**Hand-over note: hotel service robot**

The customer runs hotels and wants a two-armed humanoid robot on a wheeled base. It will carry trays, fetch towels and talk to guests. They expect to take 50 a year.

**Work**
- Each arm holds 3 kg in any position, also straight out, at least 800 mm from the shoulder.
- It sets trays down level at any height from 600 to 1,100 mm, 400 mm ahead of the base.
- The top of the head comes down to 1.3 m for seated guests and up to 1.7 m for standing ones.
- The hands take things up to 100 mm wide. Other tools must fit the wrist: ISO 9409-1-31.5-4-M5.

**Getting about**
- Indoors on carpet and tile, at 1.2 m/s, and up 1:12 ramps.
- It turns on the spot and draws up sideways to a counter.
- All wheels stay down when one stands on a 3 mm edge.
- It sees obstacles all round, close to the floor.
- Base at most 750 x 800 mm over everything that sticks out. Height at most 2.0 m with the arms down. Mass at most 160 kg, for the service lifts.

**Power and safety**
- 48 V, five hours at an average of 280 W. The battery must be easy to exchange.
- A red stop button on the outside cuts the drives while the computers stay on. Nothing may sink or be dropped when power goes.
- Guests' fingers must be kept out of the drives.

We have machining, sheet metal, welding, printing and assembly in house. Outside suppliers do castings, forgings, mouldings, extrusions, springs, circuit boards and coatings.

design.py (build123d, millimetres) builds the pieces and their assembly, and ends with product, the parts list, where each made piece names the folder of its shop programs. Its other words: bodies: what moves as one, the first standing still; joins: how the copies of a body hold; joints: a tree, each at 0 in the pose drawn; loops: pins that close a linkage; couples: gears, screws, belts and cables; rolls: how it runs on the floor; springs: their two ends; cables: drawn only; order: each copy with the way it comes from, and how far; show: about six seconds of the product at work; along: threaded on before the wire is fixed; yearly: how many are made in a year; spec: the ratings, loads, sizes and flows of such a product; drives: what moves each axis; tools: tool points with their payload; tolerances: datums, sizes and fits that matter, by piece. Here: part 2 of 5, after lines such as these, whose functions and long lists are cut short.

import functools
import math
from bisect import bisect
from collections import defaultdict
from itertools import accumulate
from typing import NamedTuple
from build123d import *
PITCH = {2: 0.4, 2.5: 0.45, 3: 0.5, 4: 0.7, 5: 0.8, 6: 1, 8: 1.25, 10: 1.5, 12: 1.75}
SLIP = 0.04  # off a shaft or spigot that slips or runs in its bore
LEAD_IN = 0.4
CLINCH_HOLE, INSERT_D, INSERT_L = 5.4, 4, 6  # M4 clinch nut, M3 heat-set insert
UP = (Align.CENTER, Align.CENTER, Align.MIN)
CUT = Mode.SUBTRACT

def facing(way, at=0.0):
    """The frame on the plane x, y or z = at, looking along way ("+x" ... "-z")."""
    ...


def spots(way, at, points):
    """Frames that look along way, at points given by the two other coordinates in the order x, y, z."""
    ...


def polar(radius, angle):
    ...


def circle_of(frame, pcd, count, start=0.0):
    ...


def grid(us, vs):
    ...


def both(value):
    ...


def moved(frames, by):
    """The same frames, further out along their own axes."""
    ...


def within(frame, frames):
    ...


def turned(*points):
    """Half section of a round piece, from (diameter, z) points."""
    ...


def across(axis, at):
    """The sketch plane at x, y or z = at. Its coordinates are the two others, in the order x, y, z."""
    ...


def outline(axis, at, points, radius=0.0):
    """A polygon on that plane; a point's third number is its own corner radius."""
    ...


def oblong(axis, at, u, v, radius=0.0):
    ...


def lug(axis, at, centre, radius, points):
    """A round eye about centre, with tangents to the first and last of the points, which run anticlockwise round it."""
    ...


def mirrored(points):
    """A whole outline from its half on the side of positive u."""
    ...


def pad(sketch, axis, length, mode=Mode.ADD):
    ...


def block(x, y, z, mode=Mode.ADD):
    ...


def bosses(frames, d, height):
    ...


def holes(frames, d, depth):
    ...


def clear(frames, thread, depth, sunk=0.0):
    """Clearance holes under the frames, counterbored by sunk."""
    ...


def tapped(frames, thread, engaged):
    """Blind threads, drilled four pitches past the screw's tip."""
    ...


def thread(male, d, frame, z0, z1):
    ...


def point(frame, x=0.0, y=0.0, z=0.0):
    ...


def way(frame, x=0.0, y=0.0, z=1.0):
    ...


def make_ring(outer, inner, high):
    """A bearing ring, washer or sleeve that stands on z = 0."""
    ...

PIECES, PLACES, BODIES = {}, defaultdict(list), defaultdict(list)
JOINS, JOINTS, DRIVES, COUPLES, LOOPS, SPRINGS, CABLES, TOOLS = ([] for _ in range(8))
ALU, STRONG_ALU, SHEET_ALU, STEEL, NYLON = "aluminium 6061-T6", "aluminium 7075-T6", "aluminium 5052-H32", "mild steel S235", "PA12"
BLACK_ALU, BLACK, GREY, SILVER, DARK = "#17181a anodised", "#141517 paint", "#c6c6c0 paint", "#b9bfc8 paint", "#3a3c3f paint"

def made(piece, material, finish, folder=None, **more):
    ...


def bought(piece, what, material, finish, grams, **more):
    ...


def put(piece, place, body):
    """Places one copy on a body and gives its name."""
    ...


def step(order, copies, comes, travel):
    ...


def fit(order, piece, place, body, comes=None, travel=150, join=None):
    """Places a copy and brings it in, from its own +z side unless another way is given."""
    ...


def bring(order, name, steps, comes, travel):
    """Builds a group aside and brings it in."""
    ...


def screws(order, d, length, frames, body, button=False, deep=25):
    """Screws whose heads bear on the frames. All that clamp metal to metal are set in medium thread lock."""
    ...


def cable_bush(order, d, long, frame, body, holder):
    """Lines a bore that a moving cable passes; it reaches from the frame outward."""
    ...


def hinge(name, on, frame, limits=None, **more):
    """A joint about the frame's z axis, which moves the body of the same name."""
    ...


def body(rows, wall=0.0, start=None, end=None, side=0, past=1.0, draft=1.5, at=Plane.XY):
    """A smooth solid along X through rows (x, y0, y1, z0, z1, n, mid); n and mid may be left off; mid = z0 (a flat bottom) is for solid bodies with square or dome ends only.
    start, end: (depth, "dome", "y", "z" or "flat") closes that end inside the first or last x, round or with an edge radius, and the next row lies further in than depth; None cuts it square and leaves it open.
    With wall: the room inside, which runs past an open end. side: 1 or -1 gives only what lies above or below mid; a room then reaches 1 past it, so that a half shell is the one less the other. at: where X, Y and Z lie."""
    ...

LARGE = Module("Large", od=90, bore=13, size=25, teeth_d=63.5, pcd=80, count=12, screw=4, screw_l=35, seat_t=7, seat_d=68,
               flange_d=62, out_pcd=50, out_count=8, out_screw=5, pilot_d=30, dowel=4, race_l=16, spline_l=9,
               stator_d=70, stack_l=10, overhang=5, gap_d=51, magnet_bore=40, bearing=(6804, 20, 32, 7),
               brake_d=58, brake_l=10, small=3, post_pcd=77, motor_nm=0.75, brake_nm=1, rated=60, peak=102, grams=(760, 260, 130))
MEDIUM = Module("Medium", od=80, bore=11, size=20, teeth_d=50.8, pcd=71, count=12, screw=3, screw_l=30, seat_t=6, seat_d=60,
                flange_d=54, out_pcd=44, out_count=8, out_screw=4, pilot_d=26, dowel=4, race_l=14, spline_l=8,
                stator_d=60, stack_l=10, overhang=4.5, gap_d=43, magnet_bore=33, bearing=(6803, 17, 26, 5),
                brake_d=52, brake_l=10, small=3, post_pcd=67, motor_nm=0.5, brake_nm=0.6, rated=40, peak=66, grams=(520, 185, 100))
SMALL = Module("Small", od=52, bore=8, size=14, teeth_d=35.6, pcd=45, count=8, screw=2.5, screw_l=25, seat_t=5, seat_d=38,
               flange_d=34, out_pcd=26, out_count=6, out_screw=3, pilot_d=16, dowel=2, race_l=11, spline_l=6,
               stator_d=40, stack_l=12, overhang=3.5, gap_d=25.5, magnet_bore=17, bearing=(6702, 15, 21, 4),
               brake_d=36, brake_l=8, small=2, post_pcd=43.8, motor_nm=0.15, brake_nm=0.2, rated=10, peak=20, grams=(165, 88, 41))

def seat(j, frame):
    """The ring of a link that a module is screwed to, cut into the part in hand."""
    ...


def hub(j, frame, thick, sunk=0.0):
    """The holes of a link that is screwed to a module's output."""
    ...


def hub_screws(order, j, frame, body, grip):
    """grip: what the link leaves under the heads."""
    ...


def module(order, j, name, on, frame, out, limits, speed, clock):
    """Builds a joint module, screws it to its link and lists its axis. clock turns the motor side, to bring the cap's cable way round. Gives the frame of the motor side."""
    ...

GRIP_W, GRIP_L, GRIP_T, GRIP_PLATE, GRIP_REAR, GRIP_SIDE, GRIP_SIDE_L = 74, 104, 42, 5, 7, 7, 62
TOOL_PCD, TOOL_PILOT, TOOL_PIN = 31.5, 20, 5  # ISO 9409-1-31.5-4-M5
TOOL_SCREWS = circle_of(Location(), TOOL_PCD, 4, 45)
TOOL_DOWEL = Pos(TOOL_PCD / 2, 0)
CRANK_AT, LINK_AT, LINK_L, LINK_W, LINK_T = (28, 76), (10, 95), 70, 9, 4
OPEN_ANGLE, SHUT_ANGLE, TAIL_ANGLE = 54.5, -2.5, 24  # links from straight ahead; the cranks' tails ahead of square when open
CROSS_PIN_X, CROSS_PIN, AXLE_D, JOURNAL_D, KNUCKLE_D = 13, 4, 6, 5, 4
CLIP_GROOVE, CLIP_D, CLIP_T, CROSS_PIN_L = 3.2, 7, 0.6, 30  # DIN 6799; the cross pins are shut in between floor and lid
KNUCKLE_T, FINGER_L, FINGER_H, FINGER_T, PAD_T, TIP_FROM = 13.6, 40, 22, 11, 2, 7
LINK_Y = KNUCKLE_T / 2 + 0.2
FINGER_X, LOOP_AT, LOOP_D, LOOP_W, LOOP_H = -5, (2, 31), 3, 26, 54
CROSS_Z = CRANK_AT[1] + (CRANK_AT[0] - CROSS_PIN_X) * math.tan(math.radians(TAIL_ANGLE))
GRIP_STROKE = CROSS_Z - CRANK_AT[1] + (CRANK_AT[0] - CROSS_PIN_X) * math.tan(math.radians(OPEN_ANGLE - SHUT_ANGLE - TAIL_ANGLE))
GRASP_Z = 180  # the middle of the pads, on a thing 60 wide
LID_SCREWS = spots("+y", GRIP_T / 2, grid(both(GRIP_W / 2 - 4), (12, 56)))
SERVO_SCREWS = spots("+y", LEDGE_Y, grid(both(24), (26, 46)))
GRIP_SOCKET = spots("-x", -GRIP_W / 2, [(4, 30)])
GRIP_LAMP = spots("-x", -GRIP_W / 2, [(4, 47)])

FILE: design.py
def gripper(order, side, hand, at, outer):
    """Builds a gripper onto the tool flange at. outer: the finger, +1 or -1, that wears the cord loop."""
    slider, lid_way, ahead = f"{side} grip", way(at, 0, 1, 0), way(at)
    case = fit(order, "Gripper body", at, hand, ahead, 60)
    screws(order, 5, 14, within(at, moved(TOOL_SCREWS, GRIP_REAR)), hand)
    fit(order, "Gripper socket", at * GRIP_SOCKET[0], hand, travel=40)
    fit(order, "Gripper lamp", at * GRIP_LAMP[0], hand, travel=40)
    steps, cross = [], at * Pos(0, 0, CROSS_Z)
    servo = put("Gripper servo case", at, hand), put("Gripper servo rod", cross * Pos(0, 0, -8), slider)
    steps.append({"put": list(servo)})
    head = fit(steps, "Crosshead", cross, slider, ahead, 40)
    screws(steps, 4, 16, [cross], slider)
    for x in both(CROSS_PIN_X):
        fit(steps, f"Dowel pin {CROSS_PIN}x{CROSS_PIN_L}", cross * Pos(x, -CROSS_PIN_L / 2, 0) * facing("+y"), slider, travel=40, join=(head, "press"))
    JOINTS.append({"name": slider, "type": "slide", "on": hand, "moves": slider, "at": point(cross), "axis": way(at, z=-1), "range": [0, round(GRIP_STROKE, 1)]})
    DRIVES.append({"joint": slider, "by": list(servo), "rated": 400, "peak": 500, "speed": 17, "brake": True})
    for sign, which in (1, "a"), (-1, "b"):
        half = at * Rot(0, 0, 90 - 90 * sign)
        crank, link, finger = (f"{side} {part} {which}" for part in ("crank", "link", "finger"))
        pivots = {body: half * Pos(x, 0, z) * facing("-y") * Rot(0, 0, 90 - OPEN_ANGLE) for body, (x, z) in ((crank, CRANK_AT), (link, LINK_AT))}
        tip = half * Pos(LINK_AT[0] + polar(LINK_L, 90 - OPEN_ANGLE)[0], 0, LINK_AT[1] + polar(LINK_L, 90 - OPEN_ANGLE)[1])
        jaw = fit(steps, "Finger", tip, finger, ahead, 60)
        fit(steps, "Finger pad", tip * Pos(0, 0, (FINGER_L + TIP_FROM) / 2) * facing("-x", FINGER_X), finger, travel=20, join=(jaw, "glue"))
        for body, plate in (crank, "Finger crank"), (link, "Finger link"):
            pivot = pivots[body]
            pins = [fit(steps, "Knuckle pin", pivot * Pos(LINK_L, 0), body, travel=50), fit(steps, "Finger axle", pivot, body, travel=60)]
            for z, comes in (LINK_Y, 1), (-LINK_Y - LINK_T, -1):
                name = fit(steps, plate, pivot * Pos(0, 0, z), body, way(pivot, z=comes), 30)
                JOINS.extend([name, pin, "glue"] for pin in pins)
                clip = pivot * Pos(LINK_L, 0, comes * (LINK_Y + LINK_T + CLIP_T / 2) - CLIP_T / 2)
                fit(steps, "E-clip", clip, body, way(pivot, -1, 0, 0), 10, (pins[0], "snap"))
            hinge(body, hand, pivot, (-1, OPEN_ANGLE - SHUT_ANGLE + 1))
        hinge(finger, crank, pivots[crank] * Pos(LINK_L, 0), (SHUT_ANGLE - OPEN_ANGLE - 1, 1))
        LOOPS.append({"between": [finger, link], "at": point(tip), "axis": lid_way})
        LOOPS.append({"between": [crank, slider], "type": "slot", "at": point(half, CROSS_PIN_X, 0, CROSS_Z), "axis": lid_way, "along": way(half, -polar(1, TAIL_ANGLE)[0], 0, polar(1, TAIL_ANGLE)[1])})
        if sign == outer:
            loop = put("Finger loop", tip * Pos(LOOP_AT[0] + LOOP_W / 2, 0, LOOP_AT[1]), finger)
            steps.append({"put": [loop], "in_place": "threaded"})
            JOINS.append([loop, jaw, "tie"])
    bring(order, f"{side} finger linkage", steps, lid_way, 60)
    screws(order, 3, 10, within(at, moved(SERVO_SCREWS, 4)), hand)
    fit(order, "Gripper lid", at, hand, lid_way, 30)
    screws(order, 3, 8, within(at, moved(LID_SCREWS, -3)), hand)
    if side == "left":
        fit(order, "Key fob", at * Pos(-22, GRIP_T / 2, 44) * Rot(0, 0, 180), hand, lid_way, 30, (f"Gripper lid-{len(PLACES['Gripper lid'])}", "glue"))  # held by tape
    TOOLS.append({"on": case, "at": point(at, 0, 0, GRASP_Z), "payload_kg": 3})


# ---------------------------------------------------------------- arms
SHOULDER = 240, -222, 1243  # where the pitch and roll axes of the left arm cross
ARM_OFFSET, SEAM, UPPER_ARM, FOREARM_DROP, FOREARM, WRIST, HAND = 10, 112, 308, 25, 312, 56, 38
POSE = {"left": (26, 24.5, -12, 116, 9, 0, -7), "right": (27, 16.5, -4, 120, 15, -10, -13)}
RANGES = (-180, 180), (-3, 150), (-180, 180), (0, 135), (-180, 180), (-35, 35), (-35, 35)  # the shoulder covers end the roll
SPEEDS = 120, 120, 150, 150, 180, 180, 180
COVER_T, CABLE_SLOT, SEAM_GAP = 2.5, 7, 0.5

# Shoulder: x outward, z up, about the crossing of the axes. The roll module's output looks along -y.
PITCH_OUT, ROLL_SEAT, BARREL_R, BARREL_REAR, BARREL_NECK, BARREL_HUB, WINDOW_D = -58, -39, 50, 42, 64, 7, 62
FLUTES, FLUTE_R, FLUTE_DEEP = (48, 61, 74, 87, 100), 12, 1.2
PITCH_FRAME = facing("+x", PITCH_OUT - LARGE.out)
SOCKET_L, SOCKET_D, SOCKET_FLANGE, SOCKET_T, SOCKET_PILOT = 26, 99, 122, 6, 96
SOCKET_SCREWS = circle_of(Pos(0, 0, -SOCKET_L), 111, 6)
RING_PCD = 114
SHOULDER_RING_SCREWS = circle_of(Pos(0, 0, -SOCKET_L), RING_PCD, 4, 45)
ROLL_FRAME = facing("-y", ROLL_SEAT)
YOKE_T, YOKE_R, ROOF_Z, ROOF_T, SLEEVE_D, SLEEVE_FLANGE, SLEEVE_PCD, SLEEVE_PILOT, FLANGE_T = 9, 32, -66, 14, 88, 99, 91, 84, 11
YOKE_FOOT, ROOF_D, ROOF_RECESS, ROOF_WINDOW, ROOF_GRIP, ROOF_NOTCH, ROOF_NOTCH_D = (-23, 40), 101, 7, 64, 9, (2, -33), 14
TURN_SEAT = -140
SLEEVE_SCREWS = circle_of(Pos(0, 0, ROOF_Z), SLEEVE_PCD, 6)
TURN_FRAME = facing("-z", TURN_SEAT)


def radial(radius, z, angles):
    return [Rot(0, 0, a) * Pos(0, 0, z) * facing("+x", radius) for a in angles]


SHOULDER_COVER_SCREWS = radial(SLEEVE_FLANGE / 2, ROOF_Z - FLANGE_T / 2, (45, 135, 225, 315))
# Rows: z, x from and to, y from and to, fullness.
SHOULDER_ROWS = [(-SEAM, -37.5, 57.5, -47.5, 47.5, 2), (-92, -41.5, 62, -55, 55, 2.4), (-68, -43.5, 64, -61.5, 61.5, 3.2), (-35, -48, 63, -62, 62, 4.6), (0, -49.5, 59, -62, 62, 5),
                 (22, -45, 50, -62, 62, 4.6), (37, -35, 36, -61, 61, 4), (46, -22, 22, -57.5, 57.5, 3.6), (51, -10, 10, -53, 53, 3)]
CHEEK_Y, COVER_EDGE = 48, -13
UPRIGHT = Plane((0, 0, 0), (0, 0, 1), (0, 1, 0))  # lofts run up z; a row's first pair is x, its second y

# Upper arm: along +z from the elbow. The elbow's output looks along +x.
TUBE_D, TUBE_BORE, TUBE_FLOOR, TUBE_END, TUBE_FLANGE, TUBE_PCD = 64, 56, 7, 112, 76, 67
ELBOW_SEAT, ELBOW_R, ELBOW_WEB, ELBOW_ROOF = 30, 43, 40, 8
ELBOW_FRAME = facing("+x", ELBOW_SEAT)
ELBOW_SCREWS = [Pos(*polar(TUBE_PCD / 2, a), TUBE_END) * facing("-z") for a in (60, 120, 180, 240, 300)]
ARM_COVER_SCREWS = radial(TUBE_FLANGE / 2, TUBE_END + FLANGE_T / 2, (30, 150, 210, 330))
ARM_ROWS = [(10, -10, 44, -41, 41, 3), (45, -20, 44, -41, 41, 3), (75, -32, 44.5, -42, 42, 2.8), (104, -41.5, 45.5, -44.5, 44.5, 2.6), (145, -47.5, 47.5, -47.5, 47.5, 2), (UPPER_ARM - SEAM - 3, -47.5, 47.5, -47.5, 47.5, 2)]

# Forearm: z forward from the elbow, y up when the arm is bent.
LEVER_T, LEVER_R, LEVER_BLOCK, FOREARM_SEAT, WRIST_R, ELBOW_CAP_T, TRAY_END = 9, 31, 66, 119, 27, 6, 44
LEVER_IN = ELBOW_SEAT + MEDIUM.out
LEVER_OUT = LEVER_IN + LEVER_T
FOREARM_FRAME = Pos(0, -FOREARM_DROP, FOREARM_SEAT)
ELBOW_CAP_SCREWS = circle_of(Location(), 2 * LEVER_R - 8, 4)
LEVER_COVER_SCREWS = [*spots("+y", WRIST_R - FOREARM_DROP, [(LEVER_IN, 92)]), *spots("-y", -WRIST_R - FOREARM_DROP, [(LEVER_IN, 78), (LEVER_IN, 104)])]
WRIST_SEAT, WRIST_T, FOREARM_X, FOREARM_WALL, FOREARM_FROM, LID_T = 26, 6, (-28, 31), 5, FOREARM_SEAT + SMALL.out - FOREARM, 1.5
FOREARM_HUB = 8
FOREARM_PROFILE = [(-31, FOREARM_FROM + 6), (33, FOREARM_FROM + 6), (34, -140), (21, -40), (21, -16), (-21, -16), (-21, -40), (-31, -140)]  # y, z from the wrist
FOREARM_LID_SCREWS = spots("-x", FOREARM_X[0], [(31, -165), (-28.5, -165), (18.5, -34), (-18.5, -34)])
WRIST_FRAME, YAW_FRAME = facing("+x", WRIST_SEAT), facing("+y", WRIST_SEAT) * Rot(0, 0, 90)
WRIST_OUT, HUB_R, HAND_W, HAND_T, GRIP_Y = WRIST_SEAT + SMALL.out, 19, 44, 8, -2


def make_shoulder_socket():
    """Carries the pitch module out to the edge of the torso; it lies in that module's frame."""
    foot, inside, pilot = -SOCKET_L, LARGE.od + 0.6, SOCKET_PILOT - SLIP
    with BuildPart() as socket:
        revolve(turned((LARGE.seat_d, LARGE.seat_t), (SOCKET_D - 1, LARGE.seat_t), (SOCKET_D, LARGE.seat_t - 0.5), (SOCKET_D, foot + SOCKET_T), (SOCKET_FLANGE, foot + SOCKET_T), (SOCKET_FLANGE, foot),
                       (pilot, foot), (pilot, foot - 2.6), (pilot - 0.8, foot - 3), (inside, foot - 3), (inside, 0), (LARGE.seat_d, 0)), Axis.Z)
        seat(LARGE, Location())
        clear(moved(SOCKET_SCREWS, SOCKET_T), 5, SOCKET_T)
        holes(moved(SHOULDER_RING_SCREWS, SOCKET_T), 3, SOCKET_T)
    return socket.part


def make_shoulder_barrel():
    front = ROLL_SEAT - LARGE.seat_t
    with BuildPart() as barrel:
        with BuildSketch(across("y", BARREL_REAR)) as side:
            Circle(BARREL_R)
            Rectangle(-PITCH_OUT, BARREL_NECK, align=(Align.MAX, Align.CENTER))
            fillet([v for v in side.vertices() if PITCH_OUT + 1 < v.X < -1], 10.5)
        extrude(amount=BARREL_REAR - front)
        holes([facing("+y", BARREL_REAR)], LARGE.od + 1, BARREL_REAR - ROLL_SEAT)
        holes(spots("+y", BARREL_REAR, [polar(BARREL_R + FLUTE_R - FLUTE_DEEP, s * a) for a in FLUTES for s in both(1)]), 2 * FLUTE_R, BARREL_REAR - front)
        holes([facing("+x", BARREL_R)], WINDOW_D, BARREL_R - PITCH_OUT - BARREL_HUB)  # way for the driver
        pad(outline("y", 0, [(0, -5.5, 0), (0, 5.5, 0), (PITCH_OUT + 5, 5.5, 4.5), (PITCH_OUT + 5, -5.5, 4.5)]), "y", BARREL_REAR, CUT)  # cable way
        seat(LARGE, ROLL_FRAME)
        hub(LARGE, PITCH_FRAME, BARREL_HUB)
    return barrel.part


def make_shoulder_yoke():
    """Its roof reaches in over the cap of the arm turn module."""
    inner, top = ROLL_SEAT - LARGE.out, ROOF_Z + ROOF_T
    left, right = YOKE_FOOT
    with BuildPart() as yoke:
        pad(lug("y", inner - YOKE_T, (0, 0), YOKE_R, [(left, top + 3, 10), (left, top), (right, top)]), "y", YOKE_T)
        pad(lug("z", ROOF_Z, (ARM_OFFSET, 0), ROOF_D / 2, [(left, inner + 5, 10.5), (left, inner - YOKE_T, 8), (right, inner - YOKE_T, 8), (right, inner + 5, 10.5)]), "z", ROOF_T)
        holes([Pos(ARM_OFFSET, 0, ROOF_Z + ROOF_RECESS)], SLEEVE_PILOT, ROOF_RECESS)
        holes([Pos(ARM_OFFSET, 0, top)], ROOF_WINDOW, ROOF_T)
        holes([Pos(*ROOF_NOTCH, top)], ROOF_NOTCH_D, ROOF_T)  # the cable turns down to its plug
        clear(within(Pos(ARM_OFFSET, 0, ROOF_T), SLEEVE_SCREWS), 4, ROOF_T, ROOF_T - ROOF_GRIP)
        hub(LARGE, ROLL_FRAME, YOKE_T, 5)
        with BuildSketch(across("y", ROOF_NOTCH[1])):
            SlotCenterPoint((0, (ROOF_Z + ROOF_GRIP + CABLE_SLOT / 2) / 2), (0, 0), CABLE_SLOT)
        extrude(amount=ROOF_NOTCH[1] - inner + YOKE_T, mode=CUT)
    return yoke.part


def make_arm_sleeve():
    low, inside, pilot = TURN_SEAT - MEDIUM.seat_t, MEDIUM.od + 0.6, SLEEVE_PILOT - SLIP
    with BuildPart() as sleeve:
        revolve(turned((MEDIUM.seat_d, low), (SLEEVE_D - 1, low), (SLEEVE_D, low + 0.5), (SLEEVE_D, ROOF_Z - FLANGE_T), (SLEEVE_FLANGE, ROOF_Z - FLANGE_T), (SLEEVE_FLANGE, ROOF_Z), (pilot, ROOF_Z), (pilot, ROOF_Z + 2.6),
                       (pilot - 0.8, ROOF_Z + 3), (inside, ROOF_Z + 3), (inside, TURN_SEAT), (MEDIUM.seat_d, TURN_SEAT)), Axis.Z)
        seat(MEDIUM, TURN_FRAME)
        holes(SLEEVE_SCREWS, 4, FLANGE_T)
        holes(SHOULDER_COVER_SCREWS, 3, 10)
    return sleeve.part


def lofted(rows, wall=0.0, **ends):
    return body(rows, wall, draft=0, at=UPRIGHT, **ends)


def screw_pockets(frames, skin, grip=3, d=3):
    """Bosses from a cover's wall in to the frames, each with a pocket for a screw's head."""
    for frame in frames:
        add(frame * Cylinder(d + 2.2, 40, align=UP, mode=Mode.PRIVATE) & skin)
    clear(moved(frames, 45), d, 45, 45 - grip)


@functools.cache
def make_yoke_side_cover():
    with BuildPart() as cover:
        add(lofted(SHOULDER_ROWS, side=-1))
        add(lofted(SHOULDER_ROWS[:-1] + [(49, -12, 12, -53, 53, 3)], COVER_T, side=-1, past=0.5), mode=CUT)
        block((-80, 80), (-SEAM_GAP / 2, 5), (-SEAM - 5, 60), CUT)
        pad(outline("x", -80, mirrored([(CHEEK_Y, -46, 14), (CHEEK_Y, 60, 0)])), "x", 80, CUT)  # the barrel's neck
        pad(outline("x", 0, mirrored([(CHEEK_Y, COVER_EDGE, 14), (CHEEK_Y, 60, 0)])), "x", 80, CUT)
        screw_pockets(within(Pos(ARM_OFFSET, 0), SHOULDER_COVER_SCREWS[2:]), lofted(SHOULDER_ROWS, 1))
    return cover.part


def make_motor_side_cover():
    return mirror(make_yoke_side_cover(), Plane.XZ)


def make_arm_tube():
    """Its origin is the elbow."""
    top = UPPER_ARM + TURN_SEAT - MEDIUM.out
    with BuildPart() as tube:
        revolve(turned((MEDIUM.pilot_d, top), (TUBE_D - 1, top), (TUBE_D, top - 0.5), (TUBE_D, TUBE_END + FLANGE_T), (TUBE_FLANGE, TUBE_END + FLANGE_T), (TUBE_FLANGE, TUBE_END),
                       (TUBE_BORE + 0.8, TUBE_END), (TUBE_BORE, TUBE_END + LEAD_IN), (TUBE_BORE, top - TUBE_FLOOR), (MEDIUM.pilot_d, top - TUBE_FLOOR)), Axis.Z)
        hub(MEDIUM, Pos(0, 0, UPPER_ARM) * TURN_FRAME, TUBE_FLOOR)
        holes(ELBOW_SCREWS, 4, FLANGE_T)
        holes(ARM_COVER_SCREWS, 3, 11)
    return tube.part


def make_elbow_bracket():
    outer, low, half = ELBOW_SEAT + MEDIUM.seat_t, TUBE_END - ELBOW_ROOF, ELBOW_WEB / 2
    with BuildPart() as bracket:
        pad(outline("x", 22, mirrored([(half, MEDIUM.od / 2 + 1, 0), (half, low, 8.5), (TUBE_FLANGE / 2, low, 0), (TUBE_FLANGE / 2, TUBE_END, 0)])), "x", outer - 22)
        block(both(TUBE_FLANGE / 2), both(TUBE_FLANGE / 2), (low, TUBE_END))
        pad(lug("z", 0, (0, 0), TUBE_FLANGE / 2, [(outer, -half), (outer, half)]), "z", TUBE_END, Mode.INTERSECT)
        pad(lug("x", ELBOW_SEAT, (0, 0), ELBOW_R, [(half, 46, 12), (half, low), (-half, low), (-half, 46, 12)]), "x", MEDIUM.seat_t)
        bosses([Pos(0, 0, TUBE_END)], TUBE_BORE - SLIP, 3)
        holes([Pos(-4, 0, TUBE_END + 3)], 40, ELBOW_ROOF + 3)
        clear(moved(ELBOW_SCREWS, ELBOW_ROOF), 4, ELBOW_ROOF)
        seat(MEDIUM, ELBOW_FRAME)
    return bracket.part


@functools.cache
def arm_cover(front):
    """The half on the side of -y, about the elbow. A front half is cut back for the folded forearm."""
    with BuildPart() as cover:
        add(lofted(ARM_ROWS, side=-1))
        add(lofted(ARM_ROWS, COVER_T, side=-1), mode=CUT)
        block(both(80), (-SEAM_GAP / 2, 5), (0, UPPER_ARM), CUT)
        holes([facing("+x", 70)], 2 * ELBOW_R + 9, 140)
        if front:
            pad(outline("x", -80, [(0, 0), (0, 47), (-44, 54), (-60, 68), (-60, 0)]), "x", 160, CUT)
        screw_pockets(ARM_COVER_SCREWS[2:], lofted(ARM_ROWS, 1))
    return cover.part


def make_left_front_arm_cover():
    return arm_cover(front=True)


def make_left_rear_arm_cover():
    return mirror(arm_cover(front=False), Plane.XZ)


def make_right_front_arm_cover():
    return mirror(arm_cover(front=True), Plane.XZ)


def make_right_rear_arm_cover():
    return arm_cover(front=False)


def make_left_elbow_lever():
    low, high, end = -FOREARM_DROP - WRIST_R, WRIST_R - FOREARM_DROP, FOREARM_SEAT + SMALL.seat_t
    with BuildPart() as lever:
        pad(lug("x", LEVER_IN, (0, 0), LEVER_R, [(high, LEVER_BLOCK - 6, 16), (high, end), (low, end), (low, 40)]), "x", LEVER_T)
        block((WRIST_R, LEVER_OUT + 3), (low, high), (LEVER_BLOCK, end))
        pad(lug("z", FOREARM_SEAT, (0, -FOREARM_DROP), WRIST_R, [(LEVER_IN, low), (LEVER_IN, high)]), "z", SMALL.seat_t)
        hub(MEDIUM, ELBOW_FRAME, LEVER_T, 4)
        seat(SMALL, FOREARM_FRAME)
        with BuildSketch(across("x", LEVER_IN)):
            SlotCenterPoint(polar(26, 135), (0, 0), CABLE_SLOT)
        extrude(amount=LEVER_T, mode=CUT)
        holes(within(facing("+x", LEVER_OUT), ELBOW_CAP_SCREWS), 2.5, LEVER_T)
        tapped(LEVER_COVER_SCREWS, 3, 6)
    return lever.part


def make_right_elbow_lever():
    return mirror(make_left_elbow_lever(), Plane.YZ)


def make_elbow_cap():
    with BuildPart() as cap:
        d = 2 * LEVER_R - 1
        revolve(turned((0, ELBOW_CAP_T), (d - 4, ELBOW_CAP_T), (d, ELBOW_CAP_T - 2), (d, 0), (d - 14, 0), (d - 14, ELBOW_CAP_T - 2), (0, ELBOW_CAP_T - 2)), Axis.Z)
        clear(moved(ELBOW_CAP_SCREWS, ELBOW_CAP_T), 2.5, ELBOW_CAP_T, 2.5)
    return cap.part


def make_left_elbow_cover():
    """It wraps the forearm's module, and its tray guards the cable under the elbow."""
    low, high, edge = -FOREARM_DROP - WRIST_R, WRIST_R - FOREARM_DROP, LEVER_OUT - 2
    with BuildPart() as cover:
        pad(outline("z", LEVER_BLOCK + 4, [(edge, high + COVER_T, 0), (-WRIST_R - COVER_T, high + COVER_T, 12), (-WRIST_R - COVER_T, low - COVER_T, 12), (edge, low - COVER_T, 0)]), "z", FOREARM_SEAT - LEVER_BLOCK - 4.5)
        pad(outline("z", 0, [(edge, high, 0), (-WRIST_R, high, 10), (-WRIST_R, low, 10), (edge, low, 0)]), "z", FOREARM_SEAT, CUT)
        pad(outline("x", -16, [(low, LEVER_BLOCK + 4), (low - COVER_T, LEVER_BLOCK + 6), (low - 11, TRAY_END + 3), (low - 24, TRAY_END + 3), (low - 24, TRAY_END), (low - 8.5, TRAY_END)]), "x", edge + 16)
        clear(moved(LEVER_COVER_SCREWS, COVER_T), 3, COVER_T)
    return cover.part


def make_right_elbow_cover():
    return mirror(make_left_elbow_cover(), Plane.YZ)


def forearm_profile(at):
    return outline("x", at, [(*p, r) for p, r in zip(FOREARM_PROFILE, (3, 3, 40, 40, 0, 0, 40, 40))])


def make_forearm():
    """Its origin is the wrist."""
    (y0, z0), (y1, _), *rest = FOREARM_PROFILE
    room = [(y0 + FOREARM_WALL, z0 + 2, 6.5), (y1 - FOREARM_WALL, z0 + 2, 6.5), *[(y - math.copysign(FOREARM_WALL, y), 0 if z > -20 else z, 0 if z > -20 else 36) for y, z in rest]]
    with BuildPart() as arm:
        pad(forearm_profile(FOREARM_X[0]), "x", FOREARM_X[1] - FOREARM_X[0])
        block((FOREARM_X[0], WRIST_SEAT), both(40), (-WRIST_R - 1, 0), CUT)
        pad(outline("x", FOREARM_X[0], room), "x", WRIST_SEAT - FOREARM_X[0], CUT)
        with BuildSketch(across("x", WRIST_SEAT)) as eye:
            Circle(WRIST_R)
            with Locations((0, -20)):
                Rectangle(42, 20)
            fillet([v for v in eye.vertices() if abs(abs(v.X) - 21) < 0.01 and v.Y > -29], 6)
        extrude(amount=SMALL.seat_t)
        bosses([Pos(0, 0, FOREARM_FROM)], 2 * WRIST_R - 6, 6)
        hub(SMALL, Pos(0, 0, FOREARM_SEAT - FOREARM), FOREARM_HUB)
        seat(SMALL, WRIST_FRAME)
        tapped(FOREARM_LID_SCREWS, 2.5, 4)
    return arm.part


def make_forearm_lid():
    with BuildPart() as lid:
        pad(forearm_profile(0), "x", LID_T)
        block((0, LID_T), both(40), (-WRIST_R - 1, 0), CUT)
        block((0, LID_T), both(6), (-62, 0), CUT)  # the cable comes out to the wrist's driver
        clear(within(Pos(-FOREARM_X[0], 0, 0), FOREARM_LID_SCREWS), 2.5, LID_T)
    return lid.part


def make_wrist_bracket():
    top, outer = WRIST_SEAT + SMALL.seat_t, WRIST_OUT + WRIST_T
    near, far = WRIST - 22, WRIST + 5
    with BuildPart() as bracket:
        pad(lug("x", WRIST_OUT, (0, 0), HUB_R, [(HUB_R, near, 6.5), (top, near), (top, far), (-4, far)]), "x", WRIST_T)
        pad(lug("y", WRIST_SEAT, (0, WRIST), WRIST_R, [(WRIST_OUT, near), (outer, near), (outer, far), (WRIST_OUT - 4, far, 4.5)]), "y", SMALL.seat_t)
        hub(SMALL, WRIST_FRAME, WRIST_T, 2)
        seat(SMALL, Pos(0, 0, WRIST) * YAW_FRAME)
    return bracket.part


def make_hand_bracket():
    with BuildPart() as bracket:
        pad(lug("y", WRIST_OUT, (0, 0), HUB_R, [(HAND_W / 2, HAND - HAND_T), (-HAND_W / 2, HAND - HAND_T)]), "y", WRIST_T)
        pad(outline("z", HAND - HAND_T, mirrored([(HAND_W / 2, GRIP_Y - GRIP_T / 2, 6), (HAND_W / 2, WRIST_OUT + WRIST_T, 0)])), "z", HAND_T)
        hub(SMALL, YAW_FRAME, WRIST_T, 2)
        face = Pos(0, GRIP_Y, HAND)
        with Locations(face):
            CounterSinkHole(TOOL_PILOT / 2, TOOL_PILOT / 2 + 0.5, HAND_T, 90)
        holes(within(face, TOOL_SCREWS), 5, HAND_T)
        holes([face * TOOL_DOWEL, face * Rot(0, 0, 180) * TOOL_DOWEL], TOOL_PIN, HAND_T)  # the gripper goes on either way up
    return bracket.part


for piece in "Shoulder socket", "Shoulder barrel", "Arm sleeve", "Arm tube", "Elbow cap", "Forearm", "Hand bracket":
    made(piece, ALU, BLACK_ALU)
for piece in "Shoulder yoke", "Left elbow lever", "Right elbow lever", "Wrist bracket":  # open angles, bent across their thin side
    made(piece, STRONG_ALU, BLACK_ALU)
made("Elbow bracket", STRONG_ALU, "bright aluminium")
made("Forearm lid", SHEET_ALU, BLACK_ALU)
for piece in "Yoke side cover", "Motor side cover", "Left front arm cover", "Left rear arm cover", "Right front arm cover", "Right rear arm cover", "Left elbow cover", "Right elbow cover":
    made(piece, NYLON, BLACK)
FRAMES = {}


def senses(sign):
    """Which way each axis of an arm counts its angle."""
    return sign, 1, -sign, -sign, -sign, -1, -sign


def arm(order, side, sign):
    """Builds an arm from the shoulder outward. The right arm's upper links are the left's, turned half round.
    It pauses once the first module is in, while the torso is closed."""
    q, names = POSE[side], [f"{side} {axis}" for axis in ("shoulder pitch", "shoulder roll", "arm turn", "elbow", "forearm turn", "wrist pitch", "wrist yaw")]
    flip, hand = Rot(0, 0, 90 - 90 * sign), side.capitalize()
    socket = Pos(sign * SHOULDER[0], *SHOULDER[1:])
    f1 = socket * Rot(q[0], 0, 0)
    f2 = f1 * Rot(0, -sign * q[1], 0)
    f3 = f2 * Pos(sign * ARM_OFFSET, 0, -UPPER_ARM) * Rot(0, 0, sign * q[2])
    f4 = f3 * Rot(180 - q[3], 0, 0)
    f5 = f4 * Pos(0, -FOREARM_DROP, FOREARM) * Rot(0, 0, -sign * q[4])
    f6 = f5 * Rot(-q[5], 0, 0)
    f7 = f6 * Pos(0, 0, WRIST) * Rot(0, -sign * q[6], 0)
    f1, f2, f3 = f1 * flip, f2 * flip, f3 * flip
    elbow_out = f4 * Rot(0, 90 - 90 * sign, 0) * ELBOW_FRAME
    axes = [  # module, its link, the frame of its seat and of its output, clock
        (LARGE, "lift", socket * flip * PITCH_FRAME, f1 * PITCH_FRAME, 270), (LARGE, names[0], f1 * ROLL_FRAME, f2 * ROLL_FRAME, 180),
        (MEDIUM, names[1], f2 * Pos(ARM_OFFSET, 0) * TURN_FRAME, f3 * Pos(0, 0, UPPER_ARM) * TURN_FRAME, 90), (MEDIUM, names[2], f3 * ELBOW_FRAME, elbow_out, 90),
        (SMALL, names[3], f4 * FOREARM_FRAME, f5 * Pos(0, 0, FOREARM_SEAT - FOREARM), 90 - 90 * sign), (SMALL, names[4], f5 * WRIST_FRAME, f6 * WRIST_FRAME, 270),
        (SMALL, names[5], f6 * Pos(0, 0, WRIST) * YAW_FRAME, f7 * YAW_FRAME, 0)]
    motors = []

    def axis(k, order=order):
        j, on, base, out, clock = axes[k]
        motors.append(module(order, j, names[k], on, base, out, sorted(senses(sign)[k] * (end - q[k]) for end in RANGES[k]), SPEEDS[k], clock))

    def link(k, piece, place, grip):
        j, out = axes[k][0], axes[k][3]
        name = fit(order, piece, place, names[k], way(out), 60)
        hub_screws(order, j, out, names[k], grip)
        return name

    steps = []
    fit(steps, "Shoulder socket", axes[0][2], "lift")
    axis(0, steps)
    bring(order, f"{side} shoulder", steps, way(axes[0][2]), 100)
    screws(order, 5, 12, within(axes[0][2], moved(SOCKET_SCREWS, SOCKET_T)), "lift")
    yield
    link(0, "Shoulder barrel", f1, BARREL_HUB)
    axis(1)
    steps, sleeve = [], f2 * Pos(ARM_OFFSET, 0)
    fit(steps, "Arm sleeve", sleeve, names[1])
    axis(2, steps)
    fit(steps, "Shoulder yoke", f2, names[1], travel=40)
    screws(steps, 4, 16, within(sleeve * Pos(0, 0, ROOF_GRIP), SLEEVE_SCREWS), names[1])
    bring(order, f"{side} yoke", steps, way(axes[1][3]), 120)
    hub_screws(order, LARGE, axes[1][3], names[1], YOKE_T - 5)
    fit(order, "Yoke side cover", f2, names[1], way(f2, 0, -1, 0), 80)
    fit(order, "Motor side cover", f2, names[1], way(f2, 0, 1, 0), 80)
    screws(order, 3, 8, within(sleeve, moved(SHOULDER_COVER_SCREWS, 3)), names[1])
    link(2, "Arm tube", f3, TUBE_FLOOR)
    fit(order, "Elbow bracket", f3, names[2], way(f3, z=-1), 80)
    screws(order, 4, 16, within(f3, moved(ELBOW_SCREWS, ELBOW_ROOF)), names[2])
    axis(3)
    fit(order, f"{hand} front arm cover", f3, names[2], way(f3, 0, -sign, 0), 60)
    fit(order, f"{hand} rear arm cover", f3, names[2], way(f3, 0, sign, 0), 60)
    screws(order, 3, 10, within(f3, moved(ARM_COVER_SCREWS, 3)), names[2])
    steps = []
    fit(steps, f"{hand} elbow lever", f4, names[3])
    axis(4, steps)
    bring(order, f"{side} elbow lever", steps, way(elbow_out), 120)
    hub_screws(order, MEDIUM, elbow_out, names[3], LEVER_T - 4)
    cap = elbow_out * Pos(0, 0, MEDIUM.out + LEVER_T)
    fit(order, "Elbow cap", cap, names[3], travel=20)
    screws(order, 2.5, 10, within(cap, moved(ELBOW_CAP_SCREWS, ELBOW_CAP_T - 2.5)), names[3])
    fit(order, f"{hand} elbow cover", f4, names[3], way(f4, -sign, 0, 0), 100)
    screws(order, 3, 8, [f4 * Pos((sign - 1) * LEVER_IN, 0) * f for f in moved(LEVER_COVER_SCREWS, COVER_T)], names[3], button=True)
    cable_bush(order, SMALL.pilot_d, 5, f5 * Pos(0, 0, FOREARM_FROM + FOREARM_HUB - 5), names[4], link(4, "Forearm", f5, FOREARM_HUB))
    axis(5)
    fit(order, "Forearm lid", f5 * Pos(FOREARM_X[0] - LID_T, 0), names[4], way(f5, -1, 0, 0), 30)
    screws(order, 2.5, 6, within(f5, moved(FOREARM_LID_SCREWS, LID_T)), names[4])
    link(5, "Wrist bracket", f6, WRIST_T - 2)
    axis(6)
    steps, tool = [], f7 * Pos(0, GRIP_Y, HAND) * Rot(0, 0, 90 + 90 * sign)
    bracket = fit(steps, "Hand bracket", f7, names[6])
    fit(steps, "Dowel pin 5x10", tool * TOOL_DOWEL * Pos(0, 0, -6), names[6], travel=20, join=(bracket, "press"))
    gripper(steps, side, names[6], tool, -1)
    bring(order, f"{side} hand", steps, way(axes[6][3]), 100)
    hub_screws(order, SMALL, axes[6][3], names[6], WRIST_T - 2)
    FRAMES[side] = names, (socket * flip, f1, f2, f3, f4, f5, f6, f7, tool), motors


# ---------------------------------------------------------------- wheel modules: on the floor under the steering axis, x outward
TRACK, WHEELBASE, WHEEL_D, TYRE_W, RIM_D, TREADS = 470, 520, 180, 60, 128, 14
AXLE = Pos(0, 0, WHEEL_D / 2)
AXLE_FACE, AXLE_PCD, ARM_T, CARRIER_T, CARRIER_TOP, CARRIER_ROOF = -38, 28, 12, 14, 204, 12
BUSH_BORE, BUSH_D, BUSH_L, BUSH_FLANGE, BUSH_WALL, SWING_BOSS, SWING_EYE = 25, 28, 11.5, 35, 1.5, 24, 40
ARM_IN, CARRIER_OUT = AXLE_FACE - ARM_T, AXLE_FACE - ARM_T - BUSH_WALL
CARRIER_IN, WHEEL_LEAD_Y, WHEEL_LEAD_Z, WHEEL_LEAD_HOLE = CARRIER_OUT - CARRIER_T, 3, 186, 10
TRUNNION_END, AXLE_SUNK = CARRIER_OUT - SWING_BOSS - BUSH_WALL - 0.2, 1.5
SWING_AT, LOW_EYE, TOP_EYE, EYE_W, EYE_WASHER, EYE_PIN = (45, WHEEL_D / 2), (-42, 45), (-25, 166), 12, 3.5, 16
DAMPER_X = CARRIER_IN - EYE_WASHER - EYE_W / 2
DAMPER_L = math.dist(LOW_EYE, TOP_EYE)
COIL_D, COIL_WIRE, COIL_FROM, COIL_L, COIL_FREE, COIL_TURNS = 24, 3, 42, 56, 72, 7
BUMP = 5  # the spring holds the damper at full length up to 360 N on the wheel; with both arms loaded at full reach the front sinks onto the stops, 3.9 mm
CHASSIS_Z, CHASSIS_T = 212, 5
CHASSIS_TOP = CHASSIS_Z + CHASSIS_T
STEER_D, STEER_H, STEER_OUT, STEER_PCD, STEER_OUT_PCD, STEER_PILOT = 86, 74, 56, 74, 42, 24
AXLE_SCREWS = circle_of(facing("-x", ARM_IN), AXLE_PCD, 4, 45)
CARRIER_SCREWS = circle_of(facing("-z", CARRIER_TOP - CARRIER_ROOF), STEER_OUT_PCD, 6)
STEER_SCREWS = circle_of(facing("-z", CHASSIS_Z), STEER_PCD, 4, 45)
CORNERS = {"front left": (1, -1), "front right": (-1, -1), "rear left": (1, 1), "rear right": (-1, 1)}


def make_tyre():
    """Its axis is z."""
    half = TYRE_W / 2
    with BuildPart() as tyre:
        with BuildSketch(Plane.XZ):
            with BuildLine():
                crown = ThreePointArc((WHEEL_D / 2 - 6, -half), (WHEEL_D / 2, 0), (WHEEL_D / 2 - 6, half))
                Polyline(crown @ 1, (RIM_D / 2, half), (RIM_D / 2, -half), crown @ 0)
            make_face()
        revolve(axis=Axis.Z)
        for side in both(1):
            grooves = [Rot(0, 0, (k + side / 4) * 360 / TREADS) * Pos(WHEEL_D / 2 + 1, 0, side * 13) * Rot(side * 28, 0, 0) * Rot(0, -side * 8, 0) for k in range(TREADS)]
            with Locations(*grooves):
                Box(9, 2.5, 26, mode=CUT)
    return tyre.part


def make_hub_motor_rim():
    half = TYRE_W / 2
    with BuildPart() as rim:
        revolve(turned((0, half + 5), (RIM_D - 14, half + 5), (RIM_D - 2, half + 1), (RIM_D, half - 2), (RIM_D, -half + 2), (RIM_D - 12, -half + 2), (RIM_D - 20, -half - 1), (20.1, -half - 1), (20.1, -half + 9), (42, -half + 9),
                       (42, -half + 3), (RIM_D - 20, -half + 5), (RIM_D - 20, half - 2), (42, half), (42, half - 8), (20.1, half - 8), (20.1, half + 1), (0, half + 1)), Axis.Z)
    return rim.part

def make_hub_motor_stator():
    """Fixed axle with its flange, and the wound stator on it."""
    stator = RIM_D - 21.5
    with BuildPart() as axle:
        revolve(turned((9, AXLE_FACE), (40, AXLE_FACE), (40, AXLE_FACE + 6), (20, AXLE_FACE + 6), (20, -4), (62, -4), (62, -19), (stator - 6, -19), (stator - 6, -14), (stator, -14), (stator, 14), (stator - 6, 14), (stator - 6, 19),
                       (62, 19), (62, 4), (20, 4), (20, TYRE_W / 2), (0, TYRE_W / 2), (0, 0), (9, 0)), Axis.Z)
        holes(circle_of(facing("-z", AXLE_FACE), AXLE_PCD, 4, 45), 5, 6)
    return axle.part


def make_swing_arm():
    """Its trunnion swings in the carrier's two bushes. For the front left and the rear right."""
    pivot, eye = (SWING_AT[0], 0), (LOW_EYE[0], LOW_EYE[1] - WHEEL_D / 2)
    with BuildPart() as lever:
        with BuildSketch(Plane(AXLE * facing("+x", ARM_IN))) as plan:
            SlotCenterPoint((pivot[0] / 2, 0), pivot, SWING_EYE)
            SlotCenterPoint((eye[0] / 2, eye[1] / 2), eye, 20)
            fillet([v for v in plan.vertices() if abs(math.hypot(v.X, v.Y) - SWING_EYE / 2) < 0.01 and v.X < -0.1 and v.Y < 0 or 0.1 > v.X > -19 and -19.9 < v.Y < 0], 8)
        extrude(amount=ARM_T)
        bosses(spots("-x", ARM_IN, [SWING_AT]), BUSH_BORE - SLIP, ARM_IN - TRUNNION_END)
        bosses(spots("-x", ARM_IN, [LOW_EYE]), 20, ARM_IN - CARRIER_IN)
        holes([AXLE * facing("-x", ARM_IN)], 12, ARM_T)
        clear(within(AXLE, AXLE_SCREWS), 5, ARM_T, AXLE_SUNK)
        tapped(spots("-x", TRUNNION_END, [SWING_AT]) + spots("-x", CARRIER_IN, [LOW_EYE]), 8, 14)
    return lever.part


def make_mirrored_swing_arm():
    return mirror(make_swing_arm(), Plane.XZ)


def make_swing_bush():
    with BuildPart() as bush:
        low = BUSH_WALL - BUSH_L
        revolve(turned((BUSH_BORE, low), (BUSH_D - 0.4, low), (BUSH_D, low + 0.6), (BUSH_D, 0), (BUSH_FLANGE, 0), (BUSH_FLANGE, BUSH_WALL), (BUSH_BORE, BUSH_WALL)), Axis.Z)
    return bush.part


def make_wheel_carrier():
    """For the front left and the rear right; the other two are its mirror image."""
    roof = CARRIER_TOP - CARRIER_ROOF
    with BuildPart() as carrier:
        pad(lug("x", CARRIER_IN, SWING_AT, SWING_EYE / 2, [(60, 150, 30), (38, roof - 4, 14), (38, CARRIER_TOP), (-38, CARRIER_TOP), (-38, 154, 10), (12, 154, 16)]), "x", CARRIER_T)
        bosses(spots("-x", CARRIER_IN, [SWING_AT]), SWING_EYE - 2, SWING_BOSS - CARRIER_T)
        pad(lug("z", roof, (0, 0), 30, [(CARRIER_OUT, 38), (CARRIER_OUT, -38)]), "z", CARRIER_ROOF)
        holes([Pos(0, 0, CARRIER_TOP)], STEER_PILOT, CARRIER_ROOF)
        clear(CARRIER_SCREWS, 5, CARRIER_ROOF, 5)
        holes(spots("+x", CARRIER_OUT, [SWING_AT]), BUSH_D, SWING_BOSS)
        holes(spots("+x", CARRIER_OUT, [TOP_EYE]), 8, CARRIER_T)
        holes(spots("-x", CARRIER_IN, [(WHEEL_LEAD_Y, WHEEL_LEAD_Z)]), WHEEL_LEAD_HOLE, CARRIER_T)
    return carrier.part


def make_mirrored_wheel_carrier():
    return mirror(make_wheel_carrier(), Plane.XZ)


def make_shoulder_screw(shoulder, length):
    """ISO 7379, with an M8 thread."""
    with BuildPart() as screw:
        revolve(turned((0, 7), (shoulder + 5, 7), (shoulder + 6, 6.5), (shoulder + 6, 0), (shoulder - SLIP, 0), (shoulder - SLIP, -length), (8, -length), (8, -length - 12), (7, -length - 13), (0, -length - 13)), Axis.Z)
        with BuildSketch(Plane.XY.offset(7)):
            RegularPolygon(2.5, 6, major_radius=False)
        extrude(amount=-3.5, mode=CUT)
    return screw.part


def make_damper_body():
    """Hangs from its eye at the origin; the eye's axis is x."""
    with BuildPart() as damper:
        revolve(turned((0, 0), (11, 0), (11, -10), (20, -14), (20, 4 - COIL_FROM), (COIL_D + 2, 4 - COIL_FROM), (COIL_D + 2, -COIL_FROM), (16, -COIL_FROM), (16, -78), (6.1, -78), (6.1, -30), (0, -30)), Axis.Z)
        Cylinder(9, EYE_W, rotation=(0, 90, 0))
        Cylinder(5, EYE_W, rotation=(0, 90, 0), mode=CUT)
    return damper.part


def make_damper_rod():
    top = DAMPER_L - COIL_FROM - COIL_L
    with BuildPart() as rod:
        revolve(turned((0, 0), (11, 0), (11, top - 8), (COIL_D + 2, top - 4), (COIL_D + 2, top), (6, top), (6, 76), (0, 76)), Axis.Z)
        Cylinder(9, EYE_W, rotation=(0, 90, 0))
        Cylinder(5, EYE_W, rotation=(0, 90, 0), mode=CUT)
    return rod.part


def make_suspension_spring():
    return make_ring(COIL_D, COIL_D - 2 * COIL_WIRE, COIL_L)


def make_actuator_case(d, high, out, pcd, thread_d, bore):
    """A geared actuator stands on z = 0, and its output looks down."""
    with BuildPart() as case:
        revolve(turned((out + 0.2, 0), (d, 0), (d, 0.45 * high), (d - 4, 0.45 * high), (d - 4, high - 2), (d - 8, high), (bore, high), (bore, 12), (out + 0.2, 12)), Axis.Z)
        tapped(circle_of(facing("-z"), pcd, 4, 45), thread_d, 2 * thread_d)
    return case.part


def make_actuator_output(out, proud, pcd, thread_d, pilot, bore):
    with BuildPart() as output:
        revolve(turned((bore, 11.9), (out, 11.9), (out, -proud), (pilot - SLIP, -proud), (pilot - SLIP, -proud - 2), (pilot - 1, -proud - 2.5), (bore, -proud - 2.5)), Axis.Z)
        tapped(circle_of(facing("-z", -proud), pcd, 6), thread_d, 2 * thread_d)
    return output.part


STEER_CASE = STEER_D, STEER_H, STEER_OUT, STEER_PCD, 5, 14
STEER_OUTPUT = STEER_OUT, CHASSIS_TOP - CARRIER_TOP, STEER_OUT_PCD, 5, STEER_PILOT, 14


def actuator(name, what, grams, case, output):
    bought(f"{name} case", what, "aluminium", BLACK_ALU, round(0.8 * grams), threads=[thread(False, case[4], f, 0, -2 * case[4] - 3 * PITCH[case[4]]) for f in circle_of(facing("-z"), case[3], 4, 45)])
    bought(f"{name} output", what, "steel", "bright steel", round(0.2 * grams), threads=[thread(False, output[3], f, 0, -2 * output[3] - 3 * PITCH[output[3]]) for f in circle_of(facing("-z", -output[1]), output[2], 6)])


actuator("Steering actuator", "hollow steering actuator 48 V 100 W, planetary gearbox 50 to 1, 18 N m, absolute encoder", 1300, STEER_CASE, STEER_OUTPUT)
HUB_MOTOR = "hub motor wheel 180 x 60, 48 V 200 W, 8 N m, with encoder, parking brake and sealed bearings"
bought("Hub motor stator", HUB_MOTOR, "steel and copper", "grey steel", 1700, threads=[thread(False, 5, f, 0, -6) for f in circle_of(facing("-z", AXLE_FACE), AXLE_PCD, 4, 45)])
bought("Hub motor rim", HUB_MOTOR, "aluminium", "#2b2f33 paint", 1100)
bought("Tyre", HUB_MOTOR, "rubber NR", "#2a2a2a rubber", 750)
bought("Damper body", "oil damper 122 long, 8 mm stroke, with end stops and spring seats", "aluminium", "bright aluminium", 70)
bought("Damper rod", "oil damper 122 long, 8 mm stroke, with end stops and spring seats", "steel", "bright steel", 40)
bought("Swing bush", "flanged composite bush 25 x 28 x 11.5, flange 35", "mild steel strip with sintered bronze and PTFE lining", "tin-plated steel", 14.7)
bought("Trunnion washer", "large washer 8.4 x 35 x 2", "stainless steel", "stainless steel", 14)
bought("Eye washer", "spacer sleeve 10 x 15 x 3.5", "steel", "zinc steel", 3)
bought("Eye screw", "shoulder screw ISO 7379 10 x 16, M8, with thread lock", "alloy steel", "bright steel", 24, threads=[thread(True, 8, Location(), -EYE_PIN, -EYE_PIN - 13)])
made("Suspension spring", "spring steel", "zinc steel")
for piece in "Swing arm", "Mirrored swing arm", "Wheel carrier", "Mirrored wheel carrier":
    made(piece, ALU, "bright aluminium")


def wheel_module(order, corner):
    (sx, sy), steps, leg = CORNERS[corner], [], []
    steer, swing, wheel, damper, rod = (f"{corner} {part}" for part in ("steering", "swing", "wheel", "damper", "damper rod"))
    foot = Pos(sx * TRACK / 2, sy * WHEELBASE / 2)
    at, hand = foot * Rot(0, 0, 90 - 90 * sx), -sx * sy
    spot = lambda x, p, looks="+x": at * spots(looks, x, [(hand * p[0], p[1])])[0]
    inward, outward = way(at, -1, 0, 0), way(at, 1, 0, 0)
    motor = put("Steering actuator case", foot * Pos(0, 0, CHASSIS_TOP), "base"), put("Steering actuator output", at * Pos(0, 0, CHASSIS_TOP), steer)
    step(order, motor, (0, 0, 1), 60)
    screws(order, 5, 12, within(foot, STEER_SCREWS), "base")
    hub_at = at * AXLE * facing("+x")
    carrier = fit(leg, "Wheel carrier" if hand > 0 else "Mirrored wheel carrier", at, steer)
    for frame in spot(CARRIER_OUT, SWING_AT), spot(CARRIER_OUT - SWING_BOSS, SWING_AT, "-x"):
        fit(leg, "Swing bush", frame, steer, travel=20, join=(carrier, "press"))
    cable_bush(leg, WHEEL_LEAD_HOLE, CARRIER_T, spot(CARRIER_OUT, (WHEEL_LEAD_Y, WHEEL_LEAD_Z), "-x"), steer, carrier)
    bring(order, f"{corner} carrier", leg, (0, 0, -1), 40)
    screws(order, 5, 16, within(at, moved(CARRIER_SCREWS, -5)), steer)
    fit(order, "Swing arm" if hand > 0 else "Mirrored swing arm", at, swing, outward, 60)
    fit(order, "Trunnion washer", spot(TRUNNION_END, SWING_AT, "-x"), swing, travel=20)
    screws(order, 8, 16, [spot(TRUNNION_END - 2, SWING_AT, "-x")], swing)
    unit = put("Hub motor stator", hub_at, swing), put("Hub motor rim", hub_at, wheel), put("Tyre", hub_at, wheel)
    step(order, unit, outward, 120)
    screws(order, 5, 16, within(at * AXLE, moved(AXLE_SCREWS, -AXLE_SUNK)), swing)
    lean = math.degrees(math.atan2(hand * (LOW_EYE[0] - TOP_EYE[0]), TOP_EYE[1] - LOW_EYE[1]))
    top = at * Pos(DAMPER_X, hand * TOP_EYE[0], TOP_EYE[1]) * Rot(lean, 0, 0)
    low = top * Pos(0, 0, -DAMPER_L)
    parts = put("Damper body", top, damper), put("Damper rod", low, rod), put("Suspension spring", top * Pos(0, 0, -COIL_FROM - COIL_L), damper)
    steps += [{"put": [parts[0]]}]
    step(steps, parts[2], way(top, z=-1), 70)
    step(steps, parts[1], way(top, z=-1), 90)
    fit(order, "Eye washer", spot(CARRIER_IN, TOP_EYE, "-x"), steer, travel=20)
    fit(order, "Eye washer", spot(CARRIER_IN, LOW_EYE, "-x"), swing, travel=20)
    bring(order, f"{corner} damper", steps, inward, 35)
    fit(order, "Eye screw", spot(CARRIER_IN - EYE_PIN, TOP_EYE, "-x"), steer, travel=35)
    fit(order, "Eye screw", spot(CARRIER_IN - EYE_PIN, LOW_EYE, "-x"), swing, travel=35)
    hinge(steer, "base", foot * Pos(0, 0, CARRIER_TOP), (-90, 90))
    hinge(swing, steer, spot(AXLE_FACE, SWING_AT), sorted((0, -hand * BUMP)))
    hinge(wheel, swing, foot * AXLE * facing("+x"))
    hinge(damper, steer, top * facing("+x"), (-4, 4))
    JOINTS.append({"name": rod, "type": "slide", "on": damper, "moves": rod, "at": point(low), "axis": way(top), "range": [0, 7.5]})
    LOOPS.append({"between": [rod, swing], "at": point(low), "axis": outward})
    SPRINGS.append({"copy": parts[2], "from": [damper, point(top, z=-COIL_FROM)], "to": [rod, point(top, z=-COIL_FROM - COIL_L)]})
    DRIVES.append({"joint": steer, "by": list(motor), "rated": 18, "peak": 40, "speed": 180})
    DRIVES.append({"joint": wheel, "by": list(unit[:2]), "rated": 8, "peak": 20, "speed": 955, "brake": True})
    WHEELS.append([wheel, unit[2]])


WHEELS = []

# ---------------------------------------------------------------- base
BASE_W, BASE_L, BASE_R, SKIN = 620, 720, 50, 2
SKIRT_Z, APRON_Z, APRON, LEDGE_Z, TIER_Z, DECK_Z = 181, 158, (119, 144), 364, 417, 529
TOE_Z, TOE_W, TOE_L, TOE_R, TOE_LIP = 25, 664, 744, 62, 14
WAIST_W, WAIST_L, WAIST_R, WAIST_TOP = 450, 550, 30, 430
TIER_DRAFT, TIER_R, TIER_T = 4, 8, 3
HATCH_W, HATCH_Y, HATCH_GAP = 536, (-290, -5), 1
FRONT, SIDE = -BASE_L / 2, BASE_W / 2
SONAR, SONAR_X, SONAR_Z, SIDE_SONAR_Y = (38, 21), 229, 304, (-162, 178)
BASE_CAMERA, BASE_CAMERA_Z, DOCK, DOCK_Z, DOCK_DEEP = (104, 32), 338, (144, 66), 268, 50
STOP_AT, SWITCH_AT, SWITCH = (122, 324), (276, 218), (31, 25)
SWITCH_CUT = 28.7, 22
LIGHT_Z, LIGHT_H, LIGHT_RUN = 353, 6, 20
LIDAR_AT, LIDAR_Z, LIDAR_W, LIDAR_D, LIDAR_HOLE = (250, -296), 320, 60, 54, 72
AERIAL_AT, AERIAL_H = (215, 155), 95
CHASSIS_W, CHASSIS_L, BEAM_X, BEAM_L, BEAM = 570, 700, 80, 660, (40, 20, 2)
FRAME_Z, FRAME_T, FRAME_W, FRAME_L, POST_D = 434, 12, 560, 640, 25
FRAME_TOP = FRAME_Z + FRAME_T
POSTS = grid(both(195), (-190, 20, 190))
LEDGE_POSTS = grid(both(161), both(341)) + grid(both(276), [0])
HATCH_POSTS = grid(both(97), (-270, -25)) + grid(both(255), [-148])
DECK_POSTS = grid(both(110), (27, 178)) + grid(both(140), [305])
DECK_PROPS = grid(both(170), [-310]) + grid(both(255), (40, 285))
DOOR, DOOR_HOLE, DOOR_Z, RESET_AT = (340, 144), (300, 116), 288, (215, 324)  # in the rear
LIDAR_POSTS = [(170, -308), (272, -196)]
LIDARS = [Rot(0, 0, a) for a in (0, 180)]
# Bought electrics on the chassis: middle, width, length, height; their ears lie along x.
UNITS = {"Battery": ([(0, -135)], 330, 200, 170), "Base computer": ([(0, 265)], 180, 120, 55), "Lift driver": ([(-10, 165)], 100, 55, 110), "Converter": ([(0, 15)], 120, 60, 35),
         "Contactor": ([(-155, 130)], 36, 46, 60), "Safety relay": ([(-155, 70)], 36, 50, 90), "Fuse block": ([(122, 18)], 44, 50, 35), "Wheel driver": (grid(both(242), both(100)), 56, 110, 30)}
EAR = 14
POWER_BOARD, POWER_BOARD_AT = (130, 64), (0, 92)
POWER_PLUGS = {"in": (-48, 0), "front right": (-20, -22), "front left": (12, -22), "torso": (44, -22), "rear right": (-20, 22), "lift": (12, 22), "rear left": (44, 22)}
ROUTER_HOLE, GROMMET_D = (60, 236), 16
POWER_POSTS = grid(both(POWER_BOARD[0] / 2 - 5), both(POWER_BOARD[1] / 2 - 5))


def ears(w):
    return grid(both(w / 2 + EAR / 2), [0])


def unit_screws():
    return [(x + u, y + v) for places, w, *_ in UNITS.values() for x, y in places for u, v in ears(w)]


def make_unit(w, l, h):
    """A boxed electrical unit with two ears and a row of keyed sockets on top."""
    with BuildPart() as case:
        pad(oblong("z", 0, both(w / 2), both(l / 2), 4), "z", h)
        block(both(w / 2 + EAR), both(12), (0, 3))
        block(both(0.35 * w), both(6), (h, h + 8))
        clear(spots("+z", 3, ears(w)), 4, 3)
    return case.part


def lidar_posts():
    return [tuple(point(turn, *p)[:2]) for turn in LIDARS for p in LIDAR_POSTS]


def make_chassis_plate():
    with BuildPart() as plate:
        pad(oblong("z", 0, both(CHASSIS_W / 2), both(CHASSIS_L / 2), 40), "z", CHASSIS_T)
        pad(oblong("z", 0, both(62), (-215, -55), 15), "z", CHASSIS_T, CUT)
        for sx, sy in CORNERS.values():
            axis = Pos(sx * TRACK / 2, sy * WHEELBASE / 2, CHASSIS_T)
            holes([axis], STEER_OUT + 4, CHASSIS_T)
            clear(circle_of(axis, STEER_PCD, 4, 45), 5, CHASSIS_T)
        clear(spots("+z", CHASSIS_T, POSTS), 8, CHASSIS_T)
        holes(spots("+z", CHASSIS_T, LEDGE_POSTS), 5, CHASSIS_T)
        holes(spots("+z", CHASSIS_T, lidar_posts() + unit_screws()), 4, CHASSIS_T)
        holes(within(Pos(*POWER_BOARD_AT), spots("+z", CHASSIS_T, POWER_POSTS)), 3, CHASSIS_T)
    return plate.part


def make_chassis_beam():
    w, h, wall = BEAM
    with BuildPart() as beam:
        pad(oblong("y", -BEAM_L / 2, both(h / 2), both(w / 2), 2 * wall), "y", BEAM_L)
        pad(oblong("y", -BEAM_L / 2, both(h / 2 - wall), both(w / 2 - wall), wall), "y", BEAM_L, CUT)
    return beam.part


def make_tier_post():
    high = FRAME_Z - CHASSIS_TOP
    with BuildPart() as post:
        Cylinder(POST_D / 2, high, align=UP)
        tapped([Pos(0, 0, high), facing("-z")], 8, 16)
    return post.part


def wrap(z0, z1, w, l, r, t=SKIN):
    """A sheet wall round a rounded rectangle."""
    pad(oblong("z", z0, both(w / 2), both(l / 2), r), "z", z1 - z0)
    pad(oblong("z", z0, both(w / 2 - t), both(l / 2 - t), r - t), "z", z1 - z0, CUT)


def slots(frames, w, h, depth):
    for frame in frames:
        with BuildSketch(Plane(frame)) as shape:
            SlotOverall(w, h)
        extrude(shape.sketch, -depth, mode=CUT)


FRONT_SONARS = spots("-y", FRONT, grid(both(SONAR_X), [SONAR_Z]))
SIDE_SONARS = [f for looks, x in (("+x", SIDE), ("-x", -SIDE)) for f in spots(looks, x, grid(SIDE_SONAR_Y, [SONAR_Z]))]
CAMERA_FRAME, DOCK_FRAME = spots("-y", FRONT, [(0, BASE_CAMERA_Z), (0, DOCK_Z)])
STOP_FRAME, SWITCH_FRAME = spots("+x", SIDE, [STOP_AT, SWITCH_AT])
DOOR_FRAME, RESET_FRAME = spots("+y", -FRONT, [(0, DOOR_Z), RESET_AT])
DOOR_SCREWS = spots("+z", 0, grid(both(DOOR[0] / 2 - 9), both(DOOR[1] / 2 - 22)))
LIGHT_HOLES = [f for looks, x in (("+x", SIDE), ("-x", -SIDE)) for f in spots(looks, x, grid(both(BASE_L / 2 - BASE_R - LIGHT_RUN + 5), [LIGHT_Z + LIGHT_H / 2]))]


def make_skirt():
    with BuildPart() as skirt:
        wrap(APRON_Z, LEDGE_Z - SKIN, BASE_W, BASE_L, BASE_R)
        pad(outline("x", -BASE_W, mirrored([(BASE_L, APRON_Z - 1), (BASE_L, SKIRT_Z), (APRON[1], SKIRT_Z), (APRON[0], APRON_Z)])[::-1]), "x", 2 * BASE_W, CUT)
        slots(FRONT_SONARS + SIDE_SONARS, SONAR[0] - 4, SONAR[1] - 4, SKIN)
        slots([CAMERA_FRAME], BASE_CAMERA[0] - 6, BASE_CAMERA[1] - 6, SKIN)
        block(both(DOCK[0] / 2), (FRONT, FRONT + SKIN), (DOCK_Z - DOCK[1] / 2, DOCK_Z + DOCK[1] / 2), CUT)
        holes([STOP_FRAME], 22.3, SKIN)
        block((SIDE - SKIN, SIDE), *[(middle - size / 2, middle + size / 2) for middle, size in zip(SWITCH_AT, SWITCH_CUT)], CUT)
        holes(LIGHT_HOLES, 4, SKIN)
        pad(oblong("y", -FRONT - SKIN, both(DOOR_HOLE[0] / 2), (DOOR_Z - DOOR_HOLE[1] / 2, DOOR_Z + DOOR_HOLE[1] / 2), 10), "y", SKIN, CUT)
        holes(within(DOOR_FRAME, DOOR_SCREWS), CLINCH_HOLE, SKIN)
        holes([RESET_FRAME], 16.2, SKIN)
    return skirt.part


def make_toe_guard():
    """Surrounds the sweep of the wheels and their dampers; its top flange meets the skirt."""
    with BuildPart() as guard:
        wrap(TOE_Z, SKIRT_Z + SKIN, TOE_W, TOE_L, TOE_R)
        wrap(TOE_Z, TOE_Z + SKIN, TOE_W, TOE_L, TOE_R, TOE_LIP)
        pad(oblong("z", SKIRT_Z, both(TOE_W / 2), both(TOE_L / 2), TOE_R), "z", SKIN)
        pad(oblong("z", SKIRT_Z, both(BASE_W / 2), both(BASE_L / 2), BASE_R), "z", SKIN, CUT)
    return guard.part


def make_service_door():
    """Behind it lie the base computer, the drivers, the relays and the lift's belt."""
    with BuildPart() as door:
        with BuildSketch():
            RectangleRounded(*DOOR, 10)
        extrude(amount=SKIN)
        holes(moved(DOOR_SCREWS, SKIN), 5, SKIN)
    return door.part
